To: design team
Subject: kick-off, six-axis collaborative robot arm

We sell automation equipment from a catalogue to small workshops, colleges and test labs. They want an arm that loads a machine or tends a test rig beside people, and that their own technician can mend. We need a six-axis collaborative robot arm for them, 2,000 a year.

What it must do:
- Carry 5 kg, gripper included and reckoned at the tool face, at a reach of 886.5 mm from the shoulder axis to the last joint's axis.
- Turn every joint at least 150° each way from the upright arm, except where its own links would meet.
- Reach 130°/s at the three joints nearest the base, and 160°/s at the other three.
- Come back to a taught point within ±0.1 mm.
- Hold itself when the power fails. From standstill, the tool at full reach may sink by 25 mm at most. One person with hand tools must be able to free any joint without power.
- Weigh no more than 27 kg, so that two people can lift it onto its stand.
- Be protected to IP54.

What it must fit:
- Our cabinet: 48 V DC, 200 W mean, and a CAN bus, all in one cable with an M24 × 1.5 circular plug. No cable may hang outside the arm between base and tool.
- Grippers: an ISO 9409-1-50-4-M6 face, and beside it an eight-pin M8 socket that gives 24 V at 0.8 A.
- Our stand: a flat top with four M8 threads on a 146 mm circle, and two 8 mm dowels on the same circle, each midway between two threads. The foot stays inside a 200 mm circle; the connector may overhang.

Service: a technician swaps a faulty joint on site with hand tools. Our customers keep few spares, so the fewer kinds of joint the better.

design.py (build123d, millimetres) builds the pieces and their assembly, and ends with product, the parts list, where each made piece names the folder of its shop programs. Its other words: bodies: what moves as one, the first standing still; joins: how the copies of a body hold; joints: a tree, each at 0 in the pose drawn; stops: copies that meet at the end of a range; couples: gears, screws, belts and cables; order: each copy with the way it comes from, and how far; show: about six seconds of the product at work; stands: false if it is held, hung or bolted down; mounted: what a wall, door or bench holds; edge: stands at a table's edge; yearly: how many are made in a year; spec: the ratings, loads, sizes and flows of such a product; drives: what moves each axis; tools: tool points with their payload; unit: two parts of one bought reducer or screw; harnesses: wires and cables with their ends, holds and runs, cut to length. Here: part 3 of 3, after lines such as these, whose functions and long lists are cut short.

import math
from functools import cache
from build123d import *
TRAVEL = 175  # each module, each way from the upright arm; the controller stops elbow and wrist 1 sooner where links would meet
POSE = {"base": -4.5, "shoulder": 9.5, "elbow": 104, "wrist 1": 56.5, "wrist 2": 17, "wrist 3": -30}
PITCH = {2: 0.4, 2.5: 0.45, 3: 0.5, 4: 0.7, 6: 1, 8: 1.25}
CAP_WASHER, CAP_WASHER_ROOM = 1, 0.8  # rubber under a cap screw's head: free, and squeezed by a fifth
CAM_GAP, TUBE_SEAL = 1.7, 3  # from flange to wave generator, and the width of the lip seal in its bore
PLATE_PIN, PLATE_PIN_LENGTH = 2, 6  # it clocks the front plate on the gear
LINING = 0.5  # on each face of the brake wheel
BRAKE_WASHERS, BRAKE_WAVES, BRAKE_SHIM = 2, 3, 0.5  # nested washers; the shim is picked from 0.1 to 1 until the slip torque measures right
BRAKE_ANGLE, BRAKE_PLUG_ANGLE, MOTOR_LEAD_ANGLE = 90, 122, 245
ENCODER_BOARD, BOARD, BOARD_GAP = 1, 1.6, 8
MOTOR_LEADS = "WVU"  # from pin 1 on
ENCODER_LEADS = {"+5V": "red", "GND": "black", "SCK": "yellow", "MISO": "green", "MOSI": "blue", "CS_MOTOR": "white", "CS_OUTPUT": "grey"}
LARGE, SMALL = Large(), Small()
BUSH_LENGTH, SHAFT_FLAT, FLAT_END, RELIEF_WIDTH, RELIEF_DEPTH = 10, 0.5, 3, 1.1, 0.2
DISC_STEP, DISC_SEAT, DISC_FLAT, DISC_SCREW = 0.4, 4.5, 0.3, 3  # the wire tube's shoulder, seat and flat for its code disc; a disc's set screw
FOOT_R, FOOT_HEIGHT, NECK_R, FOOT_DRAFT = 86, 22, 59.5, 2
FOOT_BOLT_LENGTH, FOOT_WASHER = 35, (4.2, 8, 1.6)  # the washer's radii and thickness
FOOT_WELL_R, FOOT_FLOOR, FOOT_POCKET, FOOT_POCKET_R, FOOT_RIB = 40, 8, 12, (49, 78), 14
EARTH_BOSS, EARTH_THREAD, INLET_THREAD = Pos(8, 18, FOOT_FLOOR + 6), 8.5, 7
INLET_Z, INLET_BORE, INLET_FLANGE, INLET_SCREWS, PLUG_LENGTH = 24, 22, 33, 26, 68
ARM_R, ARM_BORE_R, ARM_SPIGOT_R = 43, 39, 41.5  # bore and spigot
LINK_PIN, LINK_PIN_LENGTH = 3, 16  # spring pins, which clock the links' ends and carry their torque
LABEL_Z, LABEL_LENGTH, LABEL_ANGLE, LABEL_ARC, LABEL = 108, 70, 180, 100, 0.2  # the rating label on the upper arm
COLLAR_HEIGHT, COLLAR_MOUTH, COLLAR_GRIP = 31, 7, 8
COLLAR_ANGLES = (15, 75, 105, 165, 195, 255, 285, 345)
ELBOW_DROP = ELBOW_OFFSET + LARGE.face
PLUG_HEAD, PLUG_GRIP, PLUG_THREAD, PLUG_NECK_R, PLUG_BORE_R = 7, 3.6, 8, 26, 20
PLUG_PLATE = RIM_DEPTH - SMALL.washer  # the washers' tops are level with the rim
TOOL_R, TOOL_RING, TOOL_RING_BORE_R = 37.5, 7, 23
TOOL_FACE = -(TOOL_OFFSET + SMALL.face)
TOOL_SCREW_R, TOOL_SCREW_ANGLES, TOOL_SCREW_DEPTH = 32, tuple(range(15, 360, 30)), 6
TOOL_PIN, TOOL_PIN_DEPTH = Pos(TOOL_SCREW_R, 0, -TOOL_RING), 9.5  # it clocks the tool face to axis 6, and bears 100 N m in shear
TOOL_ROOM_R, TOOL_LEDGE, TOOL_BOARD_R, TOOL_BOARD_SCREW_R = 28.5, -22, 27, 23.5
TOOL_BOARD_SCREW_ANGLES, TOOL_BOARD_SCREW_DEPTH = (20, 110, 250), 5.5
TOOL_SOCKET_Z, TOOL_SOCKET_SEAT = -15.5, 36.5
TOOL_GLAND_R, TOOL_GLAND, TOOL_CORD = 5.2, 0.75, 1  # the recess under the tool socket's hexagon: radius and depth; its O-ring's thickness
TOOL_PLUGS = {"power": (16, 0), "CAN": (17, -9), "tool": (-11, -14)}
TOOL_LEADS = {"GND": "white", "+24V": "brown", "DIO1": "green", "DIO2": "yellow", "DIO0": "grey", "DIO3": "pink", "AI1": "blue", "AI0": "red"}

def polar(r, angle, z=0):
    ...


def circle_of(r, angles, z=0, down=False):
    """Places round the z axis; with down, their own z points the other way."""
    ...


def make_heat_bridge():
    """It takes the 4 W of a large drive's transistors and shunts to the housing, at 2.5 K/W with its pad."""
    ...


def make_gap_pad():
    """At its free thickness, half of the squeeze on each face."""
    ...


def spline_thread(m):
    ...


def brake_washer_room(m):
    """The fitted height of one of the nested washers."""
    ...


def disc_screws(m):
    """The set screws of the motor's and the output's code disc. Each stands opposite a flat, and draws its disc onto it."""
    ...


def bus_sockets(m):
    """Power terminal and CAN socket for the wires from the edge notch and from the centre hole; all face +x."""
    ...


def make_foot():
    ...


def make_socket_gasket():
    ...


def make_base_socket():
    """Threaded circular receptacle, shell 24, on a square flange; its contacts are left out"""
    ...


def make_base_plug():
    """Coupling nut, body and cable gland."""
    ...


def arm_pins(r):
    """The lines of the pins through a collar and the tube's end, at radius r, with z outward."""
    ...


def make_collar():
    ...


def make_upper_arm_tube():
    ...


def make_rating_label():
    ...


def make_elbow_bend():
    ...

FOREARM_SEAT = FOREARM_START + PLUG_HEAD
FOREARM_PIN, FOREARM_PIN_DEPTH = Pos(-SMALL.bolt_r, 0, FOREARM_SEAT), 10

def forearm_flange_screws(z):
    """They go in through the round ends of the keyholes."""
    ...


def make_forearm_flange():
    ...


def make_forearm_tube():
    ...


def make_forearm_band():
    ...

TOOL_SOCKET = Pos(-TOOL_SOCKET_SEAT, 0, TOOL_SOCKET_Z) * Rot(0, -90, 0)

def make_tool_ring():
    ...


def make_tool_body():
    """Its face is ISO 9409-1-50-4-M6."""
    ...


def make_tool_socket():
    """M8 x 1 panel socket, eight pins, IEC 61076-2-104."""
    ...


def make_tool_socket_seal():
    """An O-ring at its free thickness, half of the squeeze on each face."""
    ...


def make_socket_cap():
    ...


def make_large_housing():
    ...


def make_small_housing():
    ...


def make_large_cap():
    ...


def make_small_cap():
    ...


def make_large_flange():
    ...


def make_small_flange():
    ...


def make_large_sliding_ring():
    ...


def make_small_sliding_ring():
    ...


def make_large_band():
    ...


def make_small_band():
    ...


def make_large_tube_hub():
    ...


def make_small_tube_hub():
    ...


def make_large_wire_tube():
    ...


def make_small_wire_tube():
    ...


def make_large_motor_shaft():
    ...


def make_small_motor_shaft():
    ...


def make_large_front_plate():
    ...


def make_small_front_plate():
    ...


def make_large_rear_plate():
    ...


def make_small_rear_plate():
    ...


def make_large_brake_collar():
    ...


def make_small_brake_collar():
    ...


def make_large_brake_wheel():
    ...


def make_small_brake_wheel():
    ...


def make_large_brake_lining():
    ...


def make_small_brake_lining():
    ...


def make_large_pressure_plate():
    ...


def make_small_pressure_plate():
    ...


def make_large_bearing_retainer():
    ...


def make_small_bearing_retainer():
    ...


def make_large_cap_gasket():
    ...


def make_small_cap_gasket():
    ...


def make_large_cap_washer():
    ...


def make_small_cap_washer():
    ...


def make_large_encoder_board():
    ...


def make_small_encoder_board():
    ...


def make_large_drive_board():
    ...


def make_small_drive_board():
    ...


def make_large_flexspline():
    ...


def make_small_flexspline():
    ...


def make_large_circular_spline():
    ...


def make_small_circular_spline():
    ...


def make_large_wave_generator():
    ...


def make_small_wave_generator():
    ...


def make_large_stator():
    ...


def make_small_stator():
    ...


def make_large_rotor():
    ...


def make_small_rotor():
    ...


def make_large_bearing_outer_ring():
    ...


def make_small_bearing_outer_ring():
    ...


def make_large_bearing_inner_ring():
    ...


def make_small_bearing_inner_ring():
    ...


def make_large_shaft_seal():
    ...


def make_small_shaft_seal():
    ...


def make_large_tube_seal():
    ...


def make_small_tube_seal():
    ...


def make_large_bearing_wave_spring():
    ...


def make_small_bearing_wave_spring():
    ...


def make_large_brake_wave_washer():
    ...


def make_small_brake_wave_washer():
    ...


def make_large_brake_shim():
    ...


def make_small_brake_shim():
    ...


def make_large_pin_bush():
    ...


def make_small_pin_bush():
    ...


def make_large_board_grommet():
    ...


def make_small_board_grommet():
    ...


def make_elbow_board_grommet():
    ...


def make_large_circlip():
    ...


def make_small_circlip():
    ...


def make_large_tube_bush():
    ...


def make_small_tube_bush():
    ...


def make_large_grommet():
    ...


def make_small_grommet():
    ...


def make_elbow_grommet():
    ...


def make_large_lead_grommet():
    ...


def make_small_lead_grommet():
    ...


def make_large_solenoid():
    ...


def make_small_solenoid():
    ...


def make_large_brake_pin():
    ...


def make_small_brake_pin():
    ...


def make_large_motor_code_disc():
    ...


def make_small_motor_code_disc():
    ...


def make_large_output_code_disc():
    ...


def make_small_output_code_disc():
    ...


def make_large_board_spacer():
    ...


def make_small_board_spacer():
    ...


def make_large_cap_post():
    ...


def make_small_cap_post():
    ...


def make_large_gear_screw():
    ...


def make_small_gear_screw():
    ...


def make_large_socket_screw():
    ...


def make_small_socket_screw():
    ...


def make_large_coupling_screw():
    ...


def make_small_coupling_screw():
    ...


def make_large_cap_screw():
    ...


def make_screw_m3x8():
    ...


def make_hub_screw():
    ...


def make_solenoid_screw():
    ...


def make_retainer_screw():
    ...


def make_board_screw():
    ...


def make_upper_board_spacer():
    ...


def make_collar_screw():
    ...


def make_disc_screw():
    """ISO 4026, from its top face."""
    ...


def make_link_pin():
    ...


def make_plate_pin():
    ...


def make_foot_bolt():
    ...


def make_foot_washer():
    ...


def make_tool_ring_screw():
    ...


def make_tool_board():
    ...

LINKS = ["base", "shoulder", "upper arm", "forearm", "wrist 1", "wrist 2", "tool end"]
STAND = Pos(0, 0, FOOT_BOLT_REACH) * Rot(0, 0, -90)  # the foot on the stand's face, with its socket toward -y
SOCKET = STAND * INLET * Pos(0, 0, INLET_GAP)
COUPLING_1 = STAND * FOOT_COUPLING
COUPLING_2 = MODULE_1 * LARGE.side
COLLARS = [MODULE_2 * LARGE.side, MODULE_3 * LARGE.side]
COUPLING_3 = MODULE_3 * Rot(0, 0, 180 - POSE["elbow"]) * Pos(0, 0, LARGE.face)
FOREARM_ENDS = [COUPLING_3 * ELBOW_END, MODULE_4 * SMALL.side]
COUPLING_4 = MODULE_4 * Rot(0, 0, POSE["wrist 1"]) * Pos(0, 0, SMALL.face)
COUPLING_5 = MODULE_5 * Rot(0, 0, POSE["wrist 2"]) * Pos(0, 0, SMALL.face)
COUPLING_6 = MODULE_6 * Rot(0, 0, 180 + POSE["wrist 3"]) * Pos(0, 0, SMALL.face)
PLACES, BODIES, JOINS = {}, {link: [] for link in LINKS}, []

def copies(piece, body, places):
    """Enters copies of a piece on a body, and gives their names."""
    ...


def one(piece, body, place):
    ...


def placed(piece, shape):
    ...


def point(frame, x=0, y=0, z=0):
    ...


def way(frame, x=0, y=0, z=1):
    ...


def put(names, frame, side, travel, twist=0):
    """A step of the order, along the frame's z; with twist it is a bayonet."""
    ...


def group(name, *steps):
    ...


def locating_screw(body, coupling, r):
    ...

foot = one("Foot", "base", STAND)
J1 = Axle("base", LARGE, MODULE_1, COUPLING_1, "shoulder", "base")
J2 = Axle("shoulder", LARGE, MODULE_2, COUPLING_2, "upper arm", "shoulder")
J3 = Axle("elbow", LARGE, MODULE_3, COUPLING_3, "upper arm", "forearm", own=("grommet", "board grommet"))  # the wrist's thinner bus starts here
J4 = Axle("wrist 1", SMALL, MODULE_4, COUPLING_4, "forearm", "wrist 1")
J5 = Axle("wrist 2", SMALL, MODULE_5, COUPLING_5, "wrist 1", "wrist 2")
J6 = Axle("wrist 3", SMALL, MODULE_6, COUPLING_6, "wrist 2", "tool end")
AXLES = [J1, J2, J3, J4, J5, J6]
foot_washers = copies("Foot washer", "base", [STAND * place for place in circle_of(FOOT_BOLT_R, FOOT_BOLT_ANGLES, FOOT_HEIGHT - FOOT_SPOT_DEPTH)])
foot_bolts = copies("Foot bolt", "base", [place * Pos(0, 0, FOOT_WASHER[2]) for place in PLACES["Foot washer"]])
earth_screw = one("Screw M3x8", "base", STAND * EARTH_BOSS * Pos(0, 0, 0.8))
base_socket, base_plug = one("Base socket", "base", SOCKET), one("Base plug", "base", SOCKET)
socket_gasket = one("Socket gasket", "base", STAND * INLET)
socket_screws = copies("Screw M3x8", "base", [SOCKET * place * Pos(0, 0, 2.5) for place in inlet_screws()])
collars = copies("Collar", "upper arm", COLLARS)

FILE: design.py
collar_screws = [copies("Collar screw", "upper arm", [end * place for place in circle_of(LARGE.bolt_r, COLLAR_ANGLES, COLLAR_GRIP)]) for end in COLLARS]
arm_tube = one("Upper arm tube", "upper arm", COLLARS[0])
collar_pins = {one("Link pin", "upper arm", end * place): end * place for end in COLLARS for place in arm_pins(ARM_BORE_R)}
label = one("Rating label", "upper arm", COLLARS[0] * Pos(0, 0, LABEL_Z) * Rot(0, 0, LABEL_ANGLE - LABEL_ARC / 2))
elbow_bend = one("Elbow bend", "forearm", COUPLING_3)
forearm_tube = one("Forearm tube", "forearm", FOREARM_ENDS[0])
forearm_flanges, forearm_bands = copies("Forearm flange", "forearm", FOREARM_ENDS), copies("Forearm band", "forearm", FOREARM_ENDS)
forearm_screws = [copies("Small coupling screw", "forearm", [end * place for place in circle_of(SMALL.bolt_r, SMALL.bolt_angles, PLUG_PLATE)])
                  for end in FOREARM_ENDS]
forearm_pins = copies("Link pin", "forearm", [end * FOREARM_PIN * Pos(0, 0, FOREARM_PIN_DEPTH - LINK_PIN_LENGTH) for end in FOREARM_ENDS])
tube_screws = [copies("Small socket screw", "forearm", [end * place for place in forearm_flange_screws(FOREARM_SEAT - PLUG_GRIP)]) for end in FOREARM_ENDS]
tool_ring, tool_body = one("Tool ring", "tool end", COUPLING_6), one("Tool body", "tool end", COUPLING_6)
tool_pin = one("Link pin", "tool end", COUPLING_6 * TOOL_PIN * Pos(0, 0, -TOOL_PIN_DEPTH))
tool_board = one("Tool board", "tool end", COUPLING_6 * Pos(0, 0, TOOL_LEDGE))
tool_socket, socket_cap = (one(piece, "tool end", COUPLING_6 * TOOL_SOCKET) for piece in ("Tool socket", "Socket cap"))
socket_seal = one("Tool socket seal", "tool end", COUPLING_6 * TOOL_SOCKET * Pos(0, 0, -TOOL_GLAND / 2))
tool_screws = copies("Tool ring screw", "tool end", [COUPLING_6 * place for place in circle_of(TOOL_SCREW_R, TOOL_SCREW_ANGLES, -0.1)])
tool_board_screws = copies("Board screw", "tool end",
                           [COUPLING_6 * place for place in circle_of(TOOL_BOARD_SCREW_R, TOOL_BOARD_SCREW_ANGLES, TOOL_LEDGE + BOARD)])
JOINS.extend([*([arm_tube, collar, "glue"] for collar in collars), [label, arm_tube, "glue"], [tool_pin, tool_body, "press"], [tool_pin, tool_ring, "press"],
              *([pin, arm_tube, "press"] for pin in collar_pins), *([pin, forearm_tube, "press"] for pin in forearm_pins)])


def past_the_tube(k):
    """A collar's screws come in from the side, between the two collars."""
    return [{"put": [name], "path": [way(COLLARS[k], z=40), way(COLLARS[k], *polar(25, angle))]} for name, angle in zip(collar_screws[k], COLLAR_ANGLES)]


ORDER = [
    *[step for axle in AXLES for step in axle.build],
    group("upper arm", arm_tube, *(put(collar, end, -1, 40) for collar, end in zip(collars, COLLARS)),
          *(put(pin, place, 1, 30) for pin, place in collar_pins.items()), put(label, COLLARS[0] * Rot(0, 0, LABEL_ANGLE) * Rot(0, 90, 0), 1, 40)),
    # The forearm's bands wait on the tube until the screws behind them are tight; here they go straight to their seats
    group("forearm", forearm_tube, *(put(name, end, -1, 40) for names in (forearm_pins, forearm_flanges, tube_screws, forearm_bands)
                                     for name, end in zip(names, FOREARM_ENDS))),
    group("elbow bend", elbow_bend, J3.stand_screws, put(forearm_screws[0], FOREARM_ENDS[0], 1, 20)),
    group("wrist 1", "@wrist 1 module", put(forearm_screws[1], FOREARM_ENDS[1], 1, 20)),
    group("wrist 2", "@wrist 2 module", J4.stand_screws),
    group("wrist 3", "@wrist 3 module", J5.stand_screws),
    group("tool end", tool_body, put(tool_board, COUPLING_6, 1, 30), put(tool_board_screws, COUPLING_6, 1, 30),
          put(socket_seal, COUPLING_6 * TOOL_SOCKET, 1, 15),
          put(tool_socket, COUPLING_6 * TOOL_SOCKET, 1, 15), put(socket_cap, COUPLING_6 * TOOL_SOCKET, 1, 15),
          put(tool_pin, COUPLING_6, 1, 20), put(tool_ring, COUPLING_6, 1, 15), put(tool_screws, COUPLING_6, 1, 20), J6.stand_screws),
    {"put": [foot]}, put(foot_washers, STAND, 1, 40), put(foot_bolts, STAND, 1, 60), put(earth_screw, STAND, 1, 50),
    J1.stand_screws, J1.comes(), locating_screw("base", COUPLING_1, NECK_R + 0.2),
    # The socket is soldered outside, and its wires' slack is fed back into the foot
    put(socket_gasket, SOCKET, 1, 20), put(base_socket, SOCKET, 1, 20), put(socket_screws, SOCKET, 1, 25),
    J2.stand_screws, J2.comes(), locating_screw("shoulder", COUPLING_2, LARGE.branch_r),
    put("@upper arm", COLLARS[0], 1, 20), *past_the_tube(0), locating_screw("upper arm", COLLARS[0], LARGE.branch_r),
    put("@elbow module", COLLARS[1], -1, 20), *past_the_tube(1), locating_screw("upper arm", COLLARS[1], LARGE.branch_r),
    J3.takes("elbow bend"), locating_screw("forearm", COUPLING_3, LARGE.branch_r),
    put("@forearm", FOREARM_ENDS[0], 1, 30, SMALL.twist), locating_screw("forearm", FOREARM_ENDS[0], SMALL.branch_r + 0.2),
    put("@wrist 1", FOREARM_ENDS[1], -1, 30, SMALL.twist), locating_screw("forearm", FOREARM_ENDS[1], SMALL.branch_r),
    J4.takes("wrist 2"), locating_screw("wrist 1", COUPLING_4, SMALL.branch_r),
    J5.takes("wrist 3"), locating_screw("wrist 2", COUPLING_5, SMALL.branch_r),
    J6.takes("tool end"), locating_screw("tool end", COUPLING_6, TOOL_R),
    *[step for axle in AXLES for step in axle.close],
    put(base_plug, SOCKET, 1, 20),
]

if __name__ == "__main__":
    assembly = Compound(children=[
        *placed("Foot", make_foot()),  # Foot
        *placed("Socket gasket", make_socket_gasket()),  # Socket gasket
        *placed("Base socket", make_base_socket()),  # Base socket
        *placed("Base plug", make_base_plug()),  # Base plug
        *placed("Collar", make_collar()),  # Collar
        *placed("Upper arm tube", make_upper_arm_tube()),  # Upper arm tube
        *placed("Elbow bend", make_elbow_bend()),  # Elbow bend
        *placed("Forearm flange", make_forearm_flange()),  # Forearm flange
        *placed("Forearm tube", make_forearm_tube()),  # Forearm tube
        *placed("Forearm band", make_forearm_band()),  # Forearm band
        *placed("Tool ring", make_tool_ring()),  # Tool ring
        *placed("Tool body", make_tool_body()),  # Tool body
        *placed("Tool socket", make_tool_socket()),  # Tool socket
        *placed("Tool socket seal", make_tool_socket_seal()),  # Tool socket seal
        *placed("Socket cap", make_socket_cap()),  # Socket cap
        *placed("Large housing", make_large_housing()),  # Large housing
        *placed("Small housing", make_small_housing()),  # Small housing
        *placed("Large cap", make_large_cap()),  # Large cap
        *placed("Small cap", make_small_cap()),  # Small cap
        *placed("Large flange", make_large_flange()),  # Large flange
        *placed("Small flange", make_small_flange()),  # Small flange
        *placed("Large sliding ring", make_large_sliding_ring()),  # Large sliding ring
        *placed("Small sliding ring", make_small_sliding_ring()),  # Small sliding ring
        *placed("Large band", make_large_band()),  # Large band
        *placed("Small band", make_small_band()),  # Small band
        *placed("Large tube hub", make_large_tube_hub()),  # Large tube hub
        *placed("Small tube hub", make_small_tube_hub()),  # Small tube hub
        *placed("Large wire tube", make_large_wire_tube()),  # Large wire tube
        *placed("Small wire tube", make_small_wire_tube()),  # Small wire tube
        *placed("Large motor shaft", make_large_motor_shaft()),  # Large motor shaft
        *placed("Small motor shaft", make_small_motor_shaft()),  # Small motor shaft
        *placed("Large front plate", make_large_front_plate()),  # Large front plate
        *placed("Small front plate", make_small_front_plate()),  # Small front plate
        *placed("Large rear plate", make_large_rear_plate()),  # Large rear plate
        *placed("Small rear plate", make_small_rear_plate()),  # Small rear plate
        *placed("Large brake collar", make_large_brake_collar()),  # Large brake collar
        *placed("Small brake collar", make_small_brake_collar()),  # Small brake collar
        *placed("Large brake wheel", make_large_brake_wheel()),  # Large brake wheel
        *placed("Small brake wheel", make_small_brake_wheel()),  # Small brake wheel
        *placed("Large brake lining", make_large_brake_lining()),  # Large brake lining
        *placed("Small brake lining", make_small_brake_lining()),  # Small brake lining
        *placed("Large pressure plate", make_large_pressure_plate()),  # Large pressure plate
        *placed("Small pressure plate", make_small_pressure_plate()),  # Small pressure plate
        *placed("Large bearing retainer", make_large_bearing_retainer()),  # Large bearing retainer
        *placed("Small bearing retainer", make_small_bearing_retainer()),  # Small bearing retainer
        *placed("Large cap gasket", make_large_cap_gasket()),  # Large cap gasket
        *placed("Small cap gasket", make_small_cap_gasket()),  # Small cap gasket
        *placed("Large cap washer", make_large_cap_washer()),  # Large cap washer
        *placed("Small cap washer", make_small_cap_washer()),  # Small cap washer
        *placed("Heat bridge", make_heat_bridge()),  # Heat bridge
        *placed("Gap pad", make_gap_pad()),  # Gap pad
        *placed("Large tube seal", make_large_tube_seal()),  # Large tube seal
        *placed("Small tube seal", make_small_tube_seal()),  # Small tube seal
        *placed("Large brake shim", make_large_brake_shim()),  # Large brake shim
        *placed("Small brake shim", make_small_brake_shim()),  # Small brake shim
        *placed("Large pin bush", make_large_pin_bush()),  # Large pin bush
        *placed("Small pin bush", make_small_pin_bush()),  # Small pin bush
        *placed("Large board grommet", make_large_board_grommet()),  # Large board grommet
        *placed("Small board grommet", make_small_board_grommet()),  # Small board grommet
        *placed("Elbow board grommet", make_elbow_board_grommet()),  # Elbow board grommet
        *placed("Large encoder board", make_large_encoder_board()),  # Large encoder board
        *placed("Small encoder board", make_small_encoder_board()),  # Small encoder board
        *placed("Large drive board", make_large_drive_board()),  # Large drive board
        *placed("Small drive board", make_small_drive_board()),  # Small drive board
        *placed("Large flexspline", make_large_flexspline()),  # Large flexspline
        *placed("Small flexspline", make_small_flexspline()),  # Small flexspline
        *placed("Large circular spline", make_large_circular_spline()),  # Large circular spline
        *placed("Small circular spline", make_small_circular_spline()),  # Small circular spline
        *placed("Large wave generator", make_large_wave_generator()),  # Large wave generator
        *placed("Small wave generator", make_small_wave_generator()),  # Small wave generator
        *placed("Large stator", make_large_stator()),  # Large stator
        *placed("Small stator", make_small_stator()),  # Small stator
        *placed("Large rotor", make_large_rotor()),  # Large rotor
        *placed("Small rotor", make_small_rotor()),  # Small rotor
        *placed("Large bearing outer ring", make_large_bearing_outer_ring()),  # Large bearing outer ring
        *placed("Small bearing outer ring", make_small_bearing_outer_ring()),  # Small bearing outer ring
        *placed("Large bearing inner ring", make_large_bearing_inner_ring()),  # Large bearing inner ring
        *placed("Small bearing inner ring", make_small_bearing_inner_ring()),  # Small bearing inner ring
        *placed("Large shaft seal", make_large_shaft_seal()),  # Large shaft seal
        *placed("Small shaft seal", make_small_shaft_seal()),  # Small shaft seal
        *placed("Large bearing wave spring", make_large_bearing_wave_spring()),  # Large bearing wave spring
        *placed("Small bearing wave spring", make_small_bearing_wave_spring()),  # Small bearing wave spring
        *placed("Large brake wave washer", make_large_brake_wave_washer()),  # Large brake wave washer
        *placed("Small brake wave washer", make_small_brake_wave_washer()),  # Small brake wave washer
        *placed("Large circlip", make_large_circlip()),  # Large circlip
        *placed("Small circlip", make_small_circlip()),  # Small circlip
        *placed("Large tube bush", make_large_tube_bush()),  # Large tube bush
        *placed("Small tube bush", make_small_tube_bush()),  # Small tube bush
        *placed("Large grommet", make_large_grommet()),  # Large grommet
        *placed("Small grommet", make_small_grommet()),  # Small grommet
        *placed("Elbow grommet", make_elbow_grommet()),  # Elbow grommet
        *placed("Large lead grommet", make_large_lead_grommet()),  # Large lead grommet
        *placed("Small lead grommet", make_small_lead_grommet()),  # Small lead grommet
        *placed("Large solenoid", make_large_solenoid()),  # Large solenoid
        *placed("Small solenoid", make_small_solenoid()),  # Small solenoid
        *placed("Large brake pin", make_large_brake_pin()),  # Large brake pin
        *placed("Small brake pin", make_small_brake_pin()),  # Small brake pin
        *placed("Large motor code disc", make_large_motor_code_disc()),  # Large motor code disc
        *placed("Small motor code disc", make_small_motor_code_disc()),  # Small motor code disc
        *placed("Large output code disc", make_large_output_code_disc()),  # Large output code disc
        *placed("Small output code disc", make_small_output_code_disc()),  # Small output code disc
        *placed("Large board spacer", make_large_board_spacer()),  # Large board spacer
        *placed("Small board spacer", make_small_board_spacer()),  # Small board spacer
        *placed("Large cap post", make_large_cap_post()),  # Large cap post
        *placed("Small cap post", make_small_cap_post()),  # Small cap post
        *placed("Large gear screw", make_large_gear_screw()),  # Large gear screw
        *placed("Small gear screw", make_small_gear_screw()),  # Small gear screw
        *placed("Large socket screw", make_large_socket_screw()),  # Large socket screw
        *placed("Small socket screw", make_small_socket_screw()),  # Small socket screw
        *placed("Large coupling screw", make_large_coupling_screw()),  # Large coupling screw
        *placed("Small coupling screw", make_small_coupling_screw()),  # Small coupling screw
        *placed("Large cap screw", make_large_cap_screw()),  # Large cap screw
        *placed("Screw M3x8", make_screw_m3x8()),  # Screw M3x8
        *placed("Hub screw", make_hub_screw()),  # Hub screw
        *placed("Solenoid screw", make_solenoid_screw()),  # Solenoid screw
        *placed("Board screw", make_board_screw()),  # Board screw
        *placed("Upper board spacer", make_upper_board_spacer()),  # Upper board spacer
        *placed("Collar screw", make_collar_screw()),  # Collar screw
        *placed("Disc screw", make_disc_screw()),  # Disc screw
        *placed("Link pin", make_link_pin()),  # Link pin
        *placed("Plate pin", make_plate_pin()),  # Plate pin
        *placed("Retainer screw", make_retainer_screw()),  # Retainer screw
        *placed("Foot bolt", make_foot_bolt()),  # Foot bolt
        *placed("Foot washer", make_foot_washer()),  # Foot washer
        *placed("Rating label", make_rating_label()),  # Rating label
        *placed("Tool ring screw", make_tool_ring_screw()),  # Tool ring screw
        *placed("Tool board", make_tool_board()),  # Tool board
    ])


# ================================================================ the product
ORANGE, BLACK, ANODISED = "#f07c10 paint", "#1c1c1e plastic", "#1c1c1e anodised"


def made(name, material, finish, **more):
    return {name: {"folder": name.lower().replace(" ", "_"), "material": material, "finish": finish, **more}}


def thread(d, start, end, place=Location(), male=False, pitch=None):
    return {"male": male, "d": d, "pitch": pitch or PITCH[d], "from": point(place, z=start), "to": point(place, z=end)}


def spacer_piece(d, length, stud=6):
    return {"bought": f"hexagon spacer M{d}x{length}, male-female, nickel-plated brass", "material": "brass", "finish": "nickel",
            "threads": [thread(d, 0, -stud, male=True), thread(d, length, length - 2 * d - 1)]}


def module_pieces(m, gear, motor, brake, grams):
    """grams: flexspline, circular spline, wave generator, stator, rotor, solenoid."""
    def unit(name, weight, finish="steel", material="steel", **more):
        return {"bought": name, "material": material, "finish": finish, **more} | ({"grams": weight} if weight else {})

    def code_disc(r, pairs, pole, track):
        return f"magnetic nonius code disc {2 * r:g} mm on a D-bore hub, {pairs}/{pairs - 1} pole pairs, {track} master track with poles {pole} wide"

    shaft, bearing = 2 * m.shaft_r, {"bought": f"BEARING {m.bearing}"}
    output_threads = [thread(m.bolt, 0, -spline_thread(m), place) for place in circle_of(m.flange_screw_r, m.flange_screw_angles, m.gear_front, down=True)]
    own = {"housing": ("aluminium A380", ORANGE), "cap": ("PC-ABS", BLACK), "flange": ("aluminium 6061-T6", ANODISED),
           "sliding ring": ("acetal (POM)", BLACK), "band": ("rubber NBR", "black rubber"), "tube hub": ("aluminium 6061-T6", "aluminium"),
           "wire tube": ("steel C45", "steel"), "motor shaft": ("steel C45", "steel"),
           "front plate": ("aluminium A380", "aluminium"), "rear plate": ("aluminium A380", "aluminium"),
           "brake collar": ("steel C45", "steel"), "brake wheel": ("steel C45", "blackened steel"),
           "pressure plate": ("steel C45", "blackened steel"), "bearing retainer": ("steel C45", "blackened steel"),
           "cap gasket": ("foam", "black rubber"), "encoder board": ("FR4", "green plastic"), "drive board": ("FR4", "green plastic")}
    bought = {
        "flexspline": unit(gear, grams[0]), "circular spline": unit(gear, grams[1], threads=output_threads), "wave generator": unit(gear, grams[2]),
        "stator": unit(motor, grams[3], "copper"), "rotor": unit(motor, grams[4]),
        "solenoid": unit(brake, grams[5], "zinc steel"), "brake pin": unit(brake, None),
        "pin bush": unit(f"hardened steel guide bush {m.pin_d}x{m.guide_bush_d}x{m.guide[0]}", None),
        "brake shim": unit(f"shim ring DIN 988 {shaft:g}x{2 * m.shim_r:g}x{BRAKE_SHIM}", None),
        "brake lining": unit(f"friction washer {shaft + 0.4:g}x{2 * m.lining_r:g}x{LINING}, resin-bonded lining, friction 0.3 to 0.4 on dry steel", None,
                             "#5a4632 plastic", "phenolic laminate"),
        "bearing outer ring": bearing, "bearing inner ring": bearing,
        "shaft seal": unit(f"radial shaft seal {shaft:g}x{2 * m.seal_r:g}x{m.seal_width} NBR", 2, "black rubber", "rubber NBR"),
        "tube seal": unit(f"radial shaft seal {2 * m.tube_r}x{2 * m.cam_seat_r}x{TUBE_SEAL} NBR, springless", None, "black rubber", "rubber NBR"),
        "bearing wave spring": unit(f"wave spring washer for a {2 * m.bearing_r:g} mm bearing, free height 2", None, material="spring steel", flexible=True),
        "brake wave washer": unit(f"wave spring washer {shaft + 0.2:g}x{2 * m.brake_washer_r:g}x{m.brake_strip}, {BRAKE_WAVES} waves, "
                                  f"free height {brake_washer_room(m) + m.brake_preload:g}", None, material="spring steel", flexible=True),
        "circlip": unit(f"circlip DIN 471 {shaft:g}x{m.clip:g}", 1, "blackened steel", "spring steel", flexible=True),
        "tube bush": unit(f"PTFE-lined plain bush {2 * m.tube_r}x{m.shaft_bore + 1}x{BUSH_LENGTH}, ISO 3547", None, "bronze", "phosphor bronze"),
        "grommet": unit(f"rubber cable grommet for a {2 * m.tube_bore_r:g} mm bore", 1, "black rubber", "rubber EPDM"),
        "board grommet": unit(f"rubber cable grommet for a {2 * m.tube_r + 2} mm hole in a {BOARD} mm panel", 1, "black rubber", "rubber EPDM"),
        "lead grommet": unit("rubber edge grommet for a {} x {} window".format(*m.lead_window), None, "black rubber", "rubber EPDM"),
        "cap washer": unit(f"flat sealing washer {m.bolt}x{2 * m.bolt}x{CAP_WASHER} EPDM", None, "black rubber", "rubber EPDM"),
        "motor code disc": unit(code_disc(m.code_r[1], *m.motor_code), 8, "dark grey plastic", "aluminium",
                                threads=[thread(2, 0, -DISC_SCREW, disc_screws(m)[0])]),
        "output code disc": unit(code_disc(m.code_r[0], *m.output_code), 3, "dark grey plastic", "aluminium",
                                 threads=[thread(2, 0, -DISC_SCREW, disc_screws(m)[1])]),
        "board spacer": spacer_piece(2.5, m.spacer), "cap post": spacer_piece(m.bolt, m.post),
        "gear screw": {"bought": f"ISO4762 M{m.bolt}x{m.gear_screw_length}", "finish": "blackened steel"},
        "socket screw": {"bought": f"ISO4762 M{m.bolt}x{m.flange_screw_length}", "finish": "blackened steel"},
        "coupling screw": unit(f"hexagon screw with captive washer M{m.bolt}x{m.bolt_length}, ISO 10644, 10.9, small washer type S {m.washer_d}x{m.washer}",
                               None, "blackened steel", threads=[thread(m.bolt, 0, m.washer - m.bolt_length, male=True)]),
    }
    pieces = {f"{m.name} {piece}": entry for piece, entry in bought.items()}
    for piece, (material, finish) in own.items():
        pieces |= made(f"{m.name} {piece}", material, finish)
    return pieces


def axis_joints(k, axle):
    """The axis itself, its rotor, the brake wheel's slip on the rotor, and the brake pin, which is drawn back while the arm has power.
    With the pin dropped, the axis sinks by up to 0.6 degrees until a tooth meets it."""
    sense = -1 if axle in (J2, J3) else 1
    at, angle = point(axle.frame), POSE[axle.name]
    return [{"name": axle.name, "type": "hinge", "on": LINKS[k], "moves": LINKS[k + 1], "at": at, "axis": way(axle.frame, z=sense),
             "range": [-TRAVEL - angle, TRAVEL - angle]},
            {"name": axle.spinning, "type": "hinge", "on": axle.case, "moves": axle.spinning, "at": at,
             "axis": way(axle.frame, z=sense if axle.case == LINKS[k] else -sense)},
            {"name": axle.slipping, "type": "hinge", "on": axle.spinning, "moves": axle.slipping, "at": at, "axis": way(axle.frame),
             "holds_by": [axle.copy["pressure plate"], axle.linings[1]]},
            {"name": axle.plunger, "type": "slide", "on": axle.case, "moves": axle.plunger, "range": [0, axle.m.stroke],
             "at": point(axle.frame, *polar(axle.m.solenoid_r, BRAKE_ANGLE, axle.m.pin_z)), "axis": way(axle.frame, *polar(-1, BRAKE_ANGLE)),
             "holds_by": [axle.copy["solenoid"], axle.copy["brake pin"]]}]


# Supply: the cabinet gives 48 V on the arm cable, behind a slow 12 A fuse, which passes twice that for the second that a start takes.
# The bus (48 V and CAN) runs from drive board to drive board, through each joint's wire tube, and ends at the tool board. It is AWG16 up to
# the elbow, leaves that board at J8 behind a 6.3 A fuse, and is AWG20 from there on. It is fitted with each axis in the middle of its travel.
# Braking: the cabinet's chopper holds the bus under 52 V, and a suppressor on each drive board clips what is left.
# Stop: the drives ramp down, and the cabinet's stop relay changes the bus over from the supply to its 2.2 ohm brake resistor. Under 38 V each
# 12 V converter locks out, so the gate drivers go dead and the brake pins drop, whatever the microcontrollers do.
# Each drive board makes 12 V 1 A (gate drivers, brake), 5 V 1 A (encoders) and 3.3 V 0.25 A (controller, CAN). Its three half bridges
# feed the motor at J6 (large 9.5 A, 15 at the peak; small 2.5 A, 4 at the peak), Q7 releases the brake at J7, and both encoders answer at J5.
# The brake coils are wound for 5 and 4.5 V: Q7 gives them the full 12 V for 0.1 s to draw the pin (0.96 and 0.89 A), and then holds them at a duty of 35%.
# A thermistor watches each board's bridges, and a large motor's own comes in at J9.
# The tool board has a 1.5 A fuse, makes 3.3 V and a switched 12 or 24 V 0.8 A, and serves the M8 socket at J3.
FREE_LENGTHS = {  # of each harness's runs
    "Bus through base": [29, 32, 147, 155], "Bus through shoulder": [29, 32, 147, 65, 26, 31], "Bus in upper arm": [26, 31, 110, 230, 110, 26, 31],
    "Bus through elbow": [28, 32, 141, 365, 70, 18, 22], "Bus through wrist 1": [16, 20, 109, 51, 18, 22], "Bus through wrist 2": [16, 20, 109, 51, 18, 22],
    "Bus through wrist 3": [16, 20, 109, 70, 75], "Tool leads": [28], "Earth lead": [135], "Large thermistor": [50],
    "Large motor": [26], "Large brake": [24], "Large encoders": [21], "Small motor": [24], "Small brake": [18], "Small encoders": [21]}


def harness(name, after, ends, holds, runs, wires, like=None):
    """A run is (start, points that lead it, end, cover)."""
    lengths = FREE_LENGTHS.get(like or name, [0] * len(runs))
    return {"name": name, "after": after, "ends": ends, "holds": holds, "wires": wires,
            "runs": [{"via": [start, length, *points, end]} | ({"cover": cover} if cover else {}) for (start, points, end, cover), length in zip(runs, lengths)]}


def bus_end(axle, where, name=None):
    """Ends, hold and runs of the bus at a drive board: a grommet grips it in the centre hole, and it branches loose under the edge notch."""
    m, frame, name, centre = axle.m, axle.frame, name or where, where == "centre"
    x, top, sockets = (0 if centre else m.stator_r + 2.5), m.board_z + BOARD, bus_sockets(m)[where]
    ends = {f"{name} {kind}": {"board": axle.copy["drive board"], "ref": f"J{k + 2 * centre}", "out": way(frame, 1, 0, 0), **more}
            for k, kind, more in ((1, "power", {"by": "screw"}), (2, "CAN", {"fitted_in_place": True, "keyed": "by its length"}))}
    leads = {kind: (-m.tube_r, y / 2, top + m.tube_r) if centre else (x - 1, y / 2, top + 1.5) for kind, (_, y) in sockets.items()}
    if centre and axle is J3:
        ends["centre power"] |= {"ref": "J8", "out": way(frame, 0, -1, 0)}
        leads["power"] = (0, m.tube_r, top + m.tube_r)
    hold = {"by": axle.copy["board grommet"], "at": point(frame, z=top - BOARD / 2)} if centre else {"at": point(frame, x, 0, m.board_z - 6)}
    runs = [(f"{name} {kind}", [point(frame, *lead)], name, "twisted" * (kind == "CAN")) for kind, lead in leads.items()]
    return ends, {name: hold | {"along": way(frame, z=-1)}}, runs


def grommet_hold(axle):
    return {"grommet": {"by": axle.copy["grommet"], "at": point(axle.coupling, z=0.8), "along": way(axle.coupling, z=-1)}}


def down_the_wall(axle):
    """From the drive board's notch, past the stator and out by the branch's window."""
    m = axle.m
    return [point(axle.frame, m.stator_r + 3, 0, m.rib_back), point(axle.frame, m.r - 4, 0, 3)]


def bus_wires(start, end, awg, amps, plus="+48V"):
    """start and end: the pins for 48 V, ground, CAN high and CAN low.
    CAN is a twisted pair from plug to plug; in the wire tubes the two power wires lie loose beside it, and so bear the joint's twist."""
    sizes = [(f"AWG{awg} red silicone", amps), (f"AWG{awg} black silicone", amps), *((f"AWG26 {colour} silicone, twisted pair", 0.05) for colour in ("white", "blue"))]
    return [[net, a, b, *size] for net, a, b, size in zip((plus, "GND", "CANH", "CANL"), start, end, sizes)]


def bus_pins(where):
    return [f"{where} {kind}.{pin}" for kind in ("power", "CAN") for pin in (1, 2)]


def bus_through(inner, outer, after, awg, amps):
    """From a joint's centre hole, through its wire tube and into the branch of the joint on its flange."""
    (ends, holds, runs), (far_ends, far_holds, far_runs) = bus_end(inner, "centre"), bus_end(outer, "edge")
    trunk = [("centre", [], "grommet", None)]
    if inner is J3:  # the elbow bend and the forearm lie between
        holds["tape"] = {"by": "tape", "on": forearm_flanges[1], "at": point(FOREARM_ENDS[1], PLUG_BORE_R - 2.5, 0, 8), "along": way(FOREARM_ENDS[1], z=-1)}
        trunk.append(("grommet", [point(COUPLING_3, 12, 0, 14 - ELBOW_DROP), point(FOREARM_ENDS[0])], "tape", "twisted"))
        far_ends = {name: end | {"after": "@wrist 1"} for name, end in far_ends.items()}
    trunk.append((trunk[-1][2], down_the_wall(outer)[::-1], "edge", "twisted"))
    return harness(f"Bus through {inner.name}", after, ends | far_ends, holds | grommet_hold(inner) | far_holds, runs + trunk + far_runs,
                   bus_wires(bus_pins("centre"), bus_pins("edge"), awg, amps, "+48V_FUSED>+48V" if inner is J3 else "+48V"))


def base_bus():
    ends, holds, runs = bus_end(J1, "centre")
    ends["inlet"] = {"on": base_socket, "by": "solder", "at": point(SOCKET, z=-10), "out": way(SOCKET, z=-1), "row": way(SOCKET, 0, 1, 0), "pitch": 4}
    slack = [(-8, -6, 22), (-10, -24, 18), (8, -26, 18), (22, -8, 22), (FOOT_WELL_R, 0, INLET_Z)]
    runs += [("centre", [], "grommet", None), ("grommet", [point(STAND, *corner) for corner in slack], "inlet", "twisted")]
    return harness("Bus through base", "@base module", ends, holds | grommet_hold(J1), runs,
                   bus_wires([f"inlet.{pin}" for pin in range(1, 5)], bus_pins("centre"), 16, 12))


def earth_lead():
    """From the socket's fifth pin to the foot."""
    ends = {"inlet": {"on": base_socket, "by": "solder", "at": point(SOCKET, 5, 4, -10), "out": way(SOCKET, z=-1)},
            "foot": {"on": earth_screw, "by": "ring M3", "at": point(STAND * EARTH_BOSS), "out": way(STAND, -1, 0, 0), "row": way(STAND)}}
    slack = [point(STAND, *corner) for corner in ((FOOT_WELL_R, 5, 18), (0, 4, 11), (-22, 10, 12))]
    return harness("Earth lead", earth_screw, ends, {}, [("inlet", slack, "foot", None)], [["PE", "inlet.5", "foot.1", "AWG16 green-yellow"]])


def upper_arm_bus():
    """It is taped to the tube's wall at both ends."""
    (ends, holds, runs), (far_ends, far_holds, far_runs) = bus_end(J2, "edge", "shoulder"), bus_end(J3, "edge", "elbow")
    ends |= {name: end | {"after": "@elbow module"} for name, end in far_ends.items()}
    for name, end, up in (("lower tape", COLLARS[0], 1), ("upper tape", COLLARS[1], -1)):
        holds[name] = {"by": "tape", "on": arm_tube, "at": point(end, ARM_BORE_R - 3, 0, COLLAR_HEIGHT), "along": way(end, z=up)}
    trunk = [("shoulder", down_the_wall(J2), "lower tape"), ("lower tape", [], "upper tape"), ("upper tape", down_the_wall(J3)[::-1], "elbow")]
    return harness("Bus in upper arm", "@upper arm", ends, holds | far_holds, [*runs, *((*run, "twisted") for run in trunk), *far_runs],
                   bus_wires(bus_pins("shoulder"), bus_pins("elbow"), 16, 12))


def tool_bus():
    """Each pair lies in a loop, which lets it be plugged before the tool end goes on."""
    loops = {"power": [(6, 4, -8), (8, 13, -10), (-3, 17, -12), (-10, 8, -14), (-3, 0, -16)],
             "CAN": [(6, -4, -7), (11, -13, -8), (1, -20, -10), (-7, -14, -12), (0, -8, -16)]}
    ends, holds, runs = bus_end(J6, "centre")
    runs.append(("centre", [], "grommet", None))
    for ref, kind in (("J1", "power"), ("J2", "CAN")):
        ends[f"tool {kind}"] = {"board": tool_board, "ref": ref, "out": way(COUPLING_6, -1, 0, 0)}
        runs.append(("grommet", [point(COUPLING_6, *corner) for corner in loops[kind]], f"tool {kind}", "twisted" * (kind == "CAN")))
    return harness("Bus through wrist 3", "@wrist 3", ends, holds | grommet_hold(J6), runs, bus_wires(bus_pins("centre"), bus_pins("tool"), 20, 0.6))

def tool_leads():
    mouth, (x, y) = COUPLING_6 * TOOL_SOCKET, TOOL_PLUGS["tool"]
    ends = {"socket": {"on": tool_socket, "by": "lead", "at": point(mouth, z=-7), "out": way(mouth, z=-1),
                       "pins": {str(k + 1): point(mouth, *polar(1.4, 45 * k, -7)) for k in range(8)}},
            "board": {"board": tool_board, "ref": "J3", "out": way(COUPLING_6, 0, 1, 0), "fitted_in_place": True}}
    return harness("Tool leads", tool_socket, ends, {}, [("socket", [point(COUPLING_6, x - 4, 0, TOOL_SOCKET_Z)], "board", None)],
                   [[net, f"socket.{k}", f"board.{k}", f"AWG28 {colour} PTFE", 0.8 if k < 3 else 0.2] for k, (net, colour) in enumerate(TOOL_LEADS.items(), 1)])


def module_harnesses(axle):
    """The leads of motor, brake and a large motor's thermistor, and the encoders' cable."""
    m, frame, drive, encoders = axle.m, axle.frame, axle.copy["drive board"], axle.copy["encoder board"]
    coil = polar(m.lead_r, MOTOR_LEAD_ANGLE, m.stack[1] + m.end_turns)
    motor = {"on": axle.copy["stator"], "by": "lead", "at": point(frame, *coil), "out": way(frame), "row": way(frame, *polar(1, MOTOR_LEAD_ANGLE + 90))}
    brake = {"on": axle.copy["solenoid"], "by": "lead", "at": point(frame, -m.solenoid[1] / 2, m.solenoid_r + m.solenoid[0] / 3, m.pin_z + 1.5),
             "out": way(frame, -1, 0, 0), "row": way(frame, 0, 1, 0)}
    thermistor = ("thermistor", motor | {"at": point(frame, *polar(m.lead_r + 3.4, MOTOR_LEAD_ANGLE, coil[2]))}, {"ref": "J9"}, [],
                  [[net, f"unit.{k}", f"drive.{k}", "AWG28 white PTFE", 0.01] for k, net in enumerate(("T_MOTOR", "GND"), 1)])
    outward = way(frame, *polar(1, m.encoder_plug))
    loop = [point(frame, *polar(m.board_r - 2, m.encoder_plug, z)) for z in (m.encoder_z + 2, m.board_z)]
    size, amps = ("AWG16", 9.5) if m is LARGE else ("AWG22", 2.5)
    return [harness(f"{axle.name.capitalize()} {name}", unit.get("after", drive), {"unit": unit, "drive": {"board": drive, **plug}}, {},
                    [("unit", points, "drive", "sleeve" * (name == "motor"))], wires, f"{m.name} {name}") for name, unit, plug, points, wires in [
        ("motor", motor, {"ref": "J6"}, [], [[net, f"unit.{k}", f"drive.{k}", f"{size} black silicone", amps] for k, net in enumerate(MOTOR_LEADS, 1)]),
        *[thermistor] * (m is LARGE),
        ("brake", brake, {"ref": "J7"}, [], [["+12V", "unit.1", "drive.1", "AWG26 red PTFE", 0.35], ["BRAKE", "unit.2", "drive.2", "AWG26 black PTFE", 0.35]]),
        ("encoders", {"board": encoders, "ref": "J1", "out": outward, "after": encoders, "keyed": "either way round, both ends are alike"},
         {"ref": "J5", "out": outward, "after": drive}, loop,
         [[net, f"unit.{8 - k}", f"drive.{k}", f"AWG30 {colour} PTFE", 0.1] for k, (net, colour) in enumerate(ENCODER_LEADS.items(), 1)])]]


ARM_CABLE = {
    "name": "Arm cable",
    "ends": {"plug": {"on": base_socket, "drawn": base_plug, "by": "M23 5", "at": point(SOCKET, z=PLUG_LENGTH), "out": way(SOCKET), "amps": 25},
             "cabinet": {"by": "open", "at": point(STAND, 228, 0, -200), "out": way(STAND, 0.2, 0, 1)}},
    "runs": [["plug", 278, point(STAND, 212, 0, 2), point(STAND, 244, 0, -90), "cabinet"]],
    "cables": [{"kind": "3x2.5 + 2x0.25 screened robot cable", "d": 11, "from": "plug", "to": "cabinet",
                "cores": [["+48V", "1", "1", "red 2.5 mm2", 12], ["GND", "2", "2", "black 2.5 mm2", 12],
                          ["CANH", "3", "3", "white 0.25 mm2", 0.05], ["CANL", "4", "4", "blue 0.25 mm2", 0.05], ["PE", "5", "5", "green-yellow 2.5 mm2", 0]]}],
}

product = {
    "name": "AUBO-i5 six-axis collaborative robot arm",
    "yearly": 2000,
    "pieces": {
        **module_pieces(LARGE, "strain wave reducer, high-torque hat type, size 25, 121:1, repeated peak 217 N m, with crossed-roller bearing",
                        "frameless brushless motor 94 mm, 48 V 500 W, 1.6 N m, with thermistor",
                        "pin brake solenoid 5 V 2 W, 2.8 N (2 N hot) at full stroke on a 12 V pulse, with 1.5 N return spring, hardened pin and guided release tab",
                        (690, 610, 140, 800, 270, 24)),
        **module_pieces(SMALL, "strain wave reducer, high-torque hat type, size 14, 101:1, repeated peak 36 N m, with crossed-roller bearing",
                        "frameless brushless motor 57 mm, 48 V 100 W, 0.32 N m",
                        "pin brake solenoid 4.5 V 1.5 W, 1.2 N (0.75 N hot) at full stroke on a 12 V pulse, with 0.6 N return spring, hardened pin and guided release tab",
                        (200, 210, 40, 230, 55, 8)),
        **made("Heat bridge", "aluminium 6063-T6", "aluminium"),
        **made("Foot", "aluminium A356", "#1c1c1e paint"),
        **made("Collar", "aluminium 6061-T6", ANODISED),
        **made("Upper arm tube", "aluminium 6061-T6", ORANGE),
        **made("Elbow bend", "aluminium A356", ORANGE),
        **made("Forearm flange", "aluminium 6061-T6", ANODISED),
        **made("Forearm tube", "aluminium 6061-T6", ORANGE),
        **made("Forearm band", "rubber NBR", "black rubber"),
        **made("Tool ring", "aluminium 6061-T6", ANODISED),
        **made("Tool body", "aluminium 6061-T6", ANODISED),
        **made("Tool board", "FR4", "green plastic"),
        "Socket gasket": {"bought": "flange gasket for a shell 24 receptacle, 1 thick", "material": "rubber NBR", "finish": "black rubber"},
        "Base socket": {"bought": "circular flange receptacle, shell 24, 5 pins, 25 A, solder cups", "material": "zinc", "finish": "chrome", "grams": 45,
                        "threads": [thread(24, 6, 17, male=True, pitch=1.5)]},
        "Base plug": {"bought": "circular cable plug, shell 24, 5 pins, 25 A, with gland", "material": "zinc", "finish": "chrome", "grams": 85,
                      "threads": [thread(24, 6, 17, pitch=1.5)]},
        "Tool socket seal": {"bought": f"O-ring 8x{TOOL_CORD} NBR", "material": "rubber NBR", "finish": "black rubber"},
        "Tool socket": {"bought": "M8 panel socket, 8 pins, 11 mm hexagon, with leads", "material": "brass", "finish": "nickel", "grams": 6,
                        "threads": [thread(8, 0, -7, male=True, pitch=1), thread(8, 2, 9, male=True, pitch=1)]},
        "Socket cap": {"bought": "knurled M8 protective cap", "material": "aluminium", "finish": "aluminium", "grams": 3, "threads": [thread(8, 2, 10, pitch=1)]},
        "Elbow grommet": {"bought": f"rubber cable grommet for a {2 * LARGE.tube_bore_r:g} mm bore, {SMALL.grommet_bore} mm inside",
                          "material": "rubber EPDM", "finish": "black rubber", "grams": 1},
        "Elbow board grommet": {"bought": f"rubber cable grommet for a {2 * LARGE.tube_r + 2} mm hole in a {BOARD} mm panel, {SMALL.grommet_bore} mm inside",
                                "material": "rubber EPDM", "finish": "black rubber", "grams": 1},
        "Gap pad": {"bought": "self-adhesive thermal gap pad 30x20x1.5, 3 W/mK, insulating", "material": "silicone", "finish": "grey plastic"},
        "Rating label": {"bought": "self-adhesive polyester label 75x70", "material": "PET", "finish": "#c8cacc plastic"},
        "Link pin": {"bought": f"slotted spring pin ISO 8752 {LINK_PIN}x{LINK_PIN_LENGTH}", "material": "spring steel", "finish": "blackened steel"},
        "Plate pin": {"bought": f"slotted spring pin ISO 8752 {PLATE_PIN}x{PLATE_PIN_LENGTH}", "material": "spring steel", "finish": "blackened steel"},
        "Foot bolt": {"bought": f"ISO4762 M8x{FOOT_BOLT_LENGTH}", "finish": "blackened steel"},
        "Foot washer": {"bought": "ISO7089 M8", "finish": "zinc steel"},
        "Disc screw": {"bought": f"ISO4026 M2x{DISC_SCREW}"},
        "Upper board spacer": spacer_piece(2.5, BOARD_GAP),
        "Large cap screw": {"bought": "ISO7380 M4x10", "finish": "blackened steel"},
        "Screw M3x8": {"bought": "ISO4762 M3x8", "finish": "blackened steel"},
        "Collar screw": {"bought": "ISO4762 M4x16", "finish": "blackened steel"},
        "Hub screw": {"bought": "ISO10642 M2x6"},
        "Tool ring screw": {"bought": "ISO10642 M2x12"},
        "Solenoid screw": {"bought": "ISO4762 M2x5"},
        "Retainer screw": {"bought": "ISO4762 M2x5"},
        "Board screw": {"bought": "ISO4762 M2.5x6"},
    },
    "bodies": BODIES,
    # Screws get thread locker; the clamped faces of flanges, front plates, tube hubs, collars and tool ring get sealant; neither is listed
    "joins": JOINS,
    "joints": [joint for kind in zip(*(axis_joints(k, axle) for k, axle in enumerate(AXLES))) for joint in kind],
    "couples": [{"follows": axle.spinning, "drive": axle.name, "ratio": axle.m.ratio, "unit": True,
                 "between": [axle.copy["wave generator"], axle.copy["circular spline"]]} for axle in AXLES],
    "stops": [{"joint": axle.plunger, "at": end, "between": [axle.copy["brake pin"], axle.copy["solenoid"]]} for axle in AXLES for end in (0, axle.m.stroke)],
    # Rated torques lie within the high-torque gears' highest mean torque (140 and 14 N m) and what the motors give at 70% efficiency (135 and 22 N m).
    "drives": [{"joint": axle.name, "by": [axle.copy["stator"], axle.copy["rotor"]], "brake": True,
                **({"rated": 125, "peak": 207, "speed": 150} if axle.m is LARGE else {"rated": 14, "peak": 34, "speed": 180})} for axle in AXLES],
    "tools": [{"on": tool_body, "at": point(COUPLING_6, z=TOOL_FACE), "payload_kg": 5}],
    # Each bus is threaded while its coupling is still open; it is listed at the step that closes the coupling
    "harnesses": [earth_lead(), base_bus(), bus_through(J2, J1, "@shoulder module", 16, 12), upper_arm_bus(), bus_through(J3, J4, "@forearm", 20, 5.5),
                  bus_through(J4, J5, "@wrist 2", 20, 4), bus_through(J5, J6, "@wrist 3", 20, 2.5), tool_bus(), tool_leads(),
                  *(leads for axle in AXLES for leads in module_harnesses(axle)), ARM_CABLE],
    "order": ORDER,
    "show": [
        {"move": {"shoulder": 5, "elbow": -20, "wrist 1": -65, "wrist 2": -107}, "seconds": 1.2},
        {"move": {"shoulder": 22, "elbow": -4, "wrist 1": -98}, "seconds": 0.8},
        {"move": {"shoulder": -10, "elbow": -25, "wrist 1": -45}, "seconds": 0.8},
        {"move": {"base": 110, "wrist 3": 190}, "seconds": 1.4},
        {"move": {"shoulder": 30, "elbow": -20, "wrist 1": -90}, "seconds": 0.8},
        {"move": {name: 0 for name in POSE}, "seconds": 1.6},
    ],
    "spec": {"grams": 24000, "volts": 48, "watts": 200, "ip": 54, "mates": [[tool_body, "PCD 50"]]},
    "stands": False,
    "mounted": [foot, *foot_bolts],  # the stand, which the four bolts go into, is the user's, and is left out
    "edge": [0, -1, 125],  # of the stand, over which the arm cable hangs
}
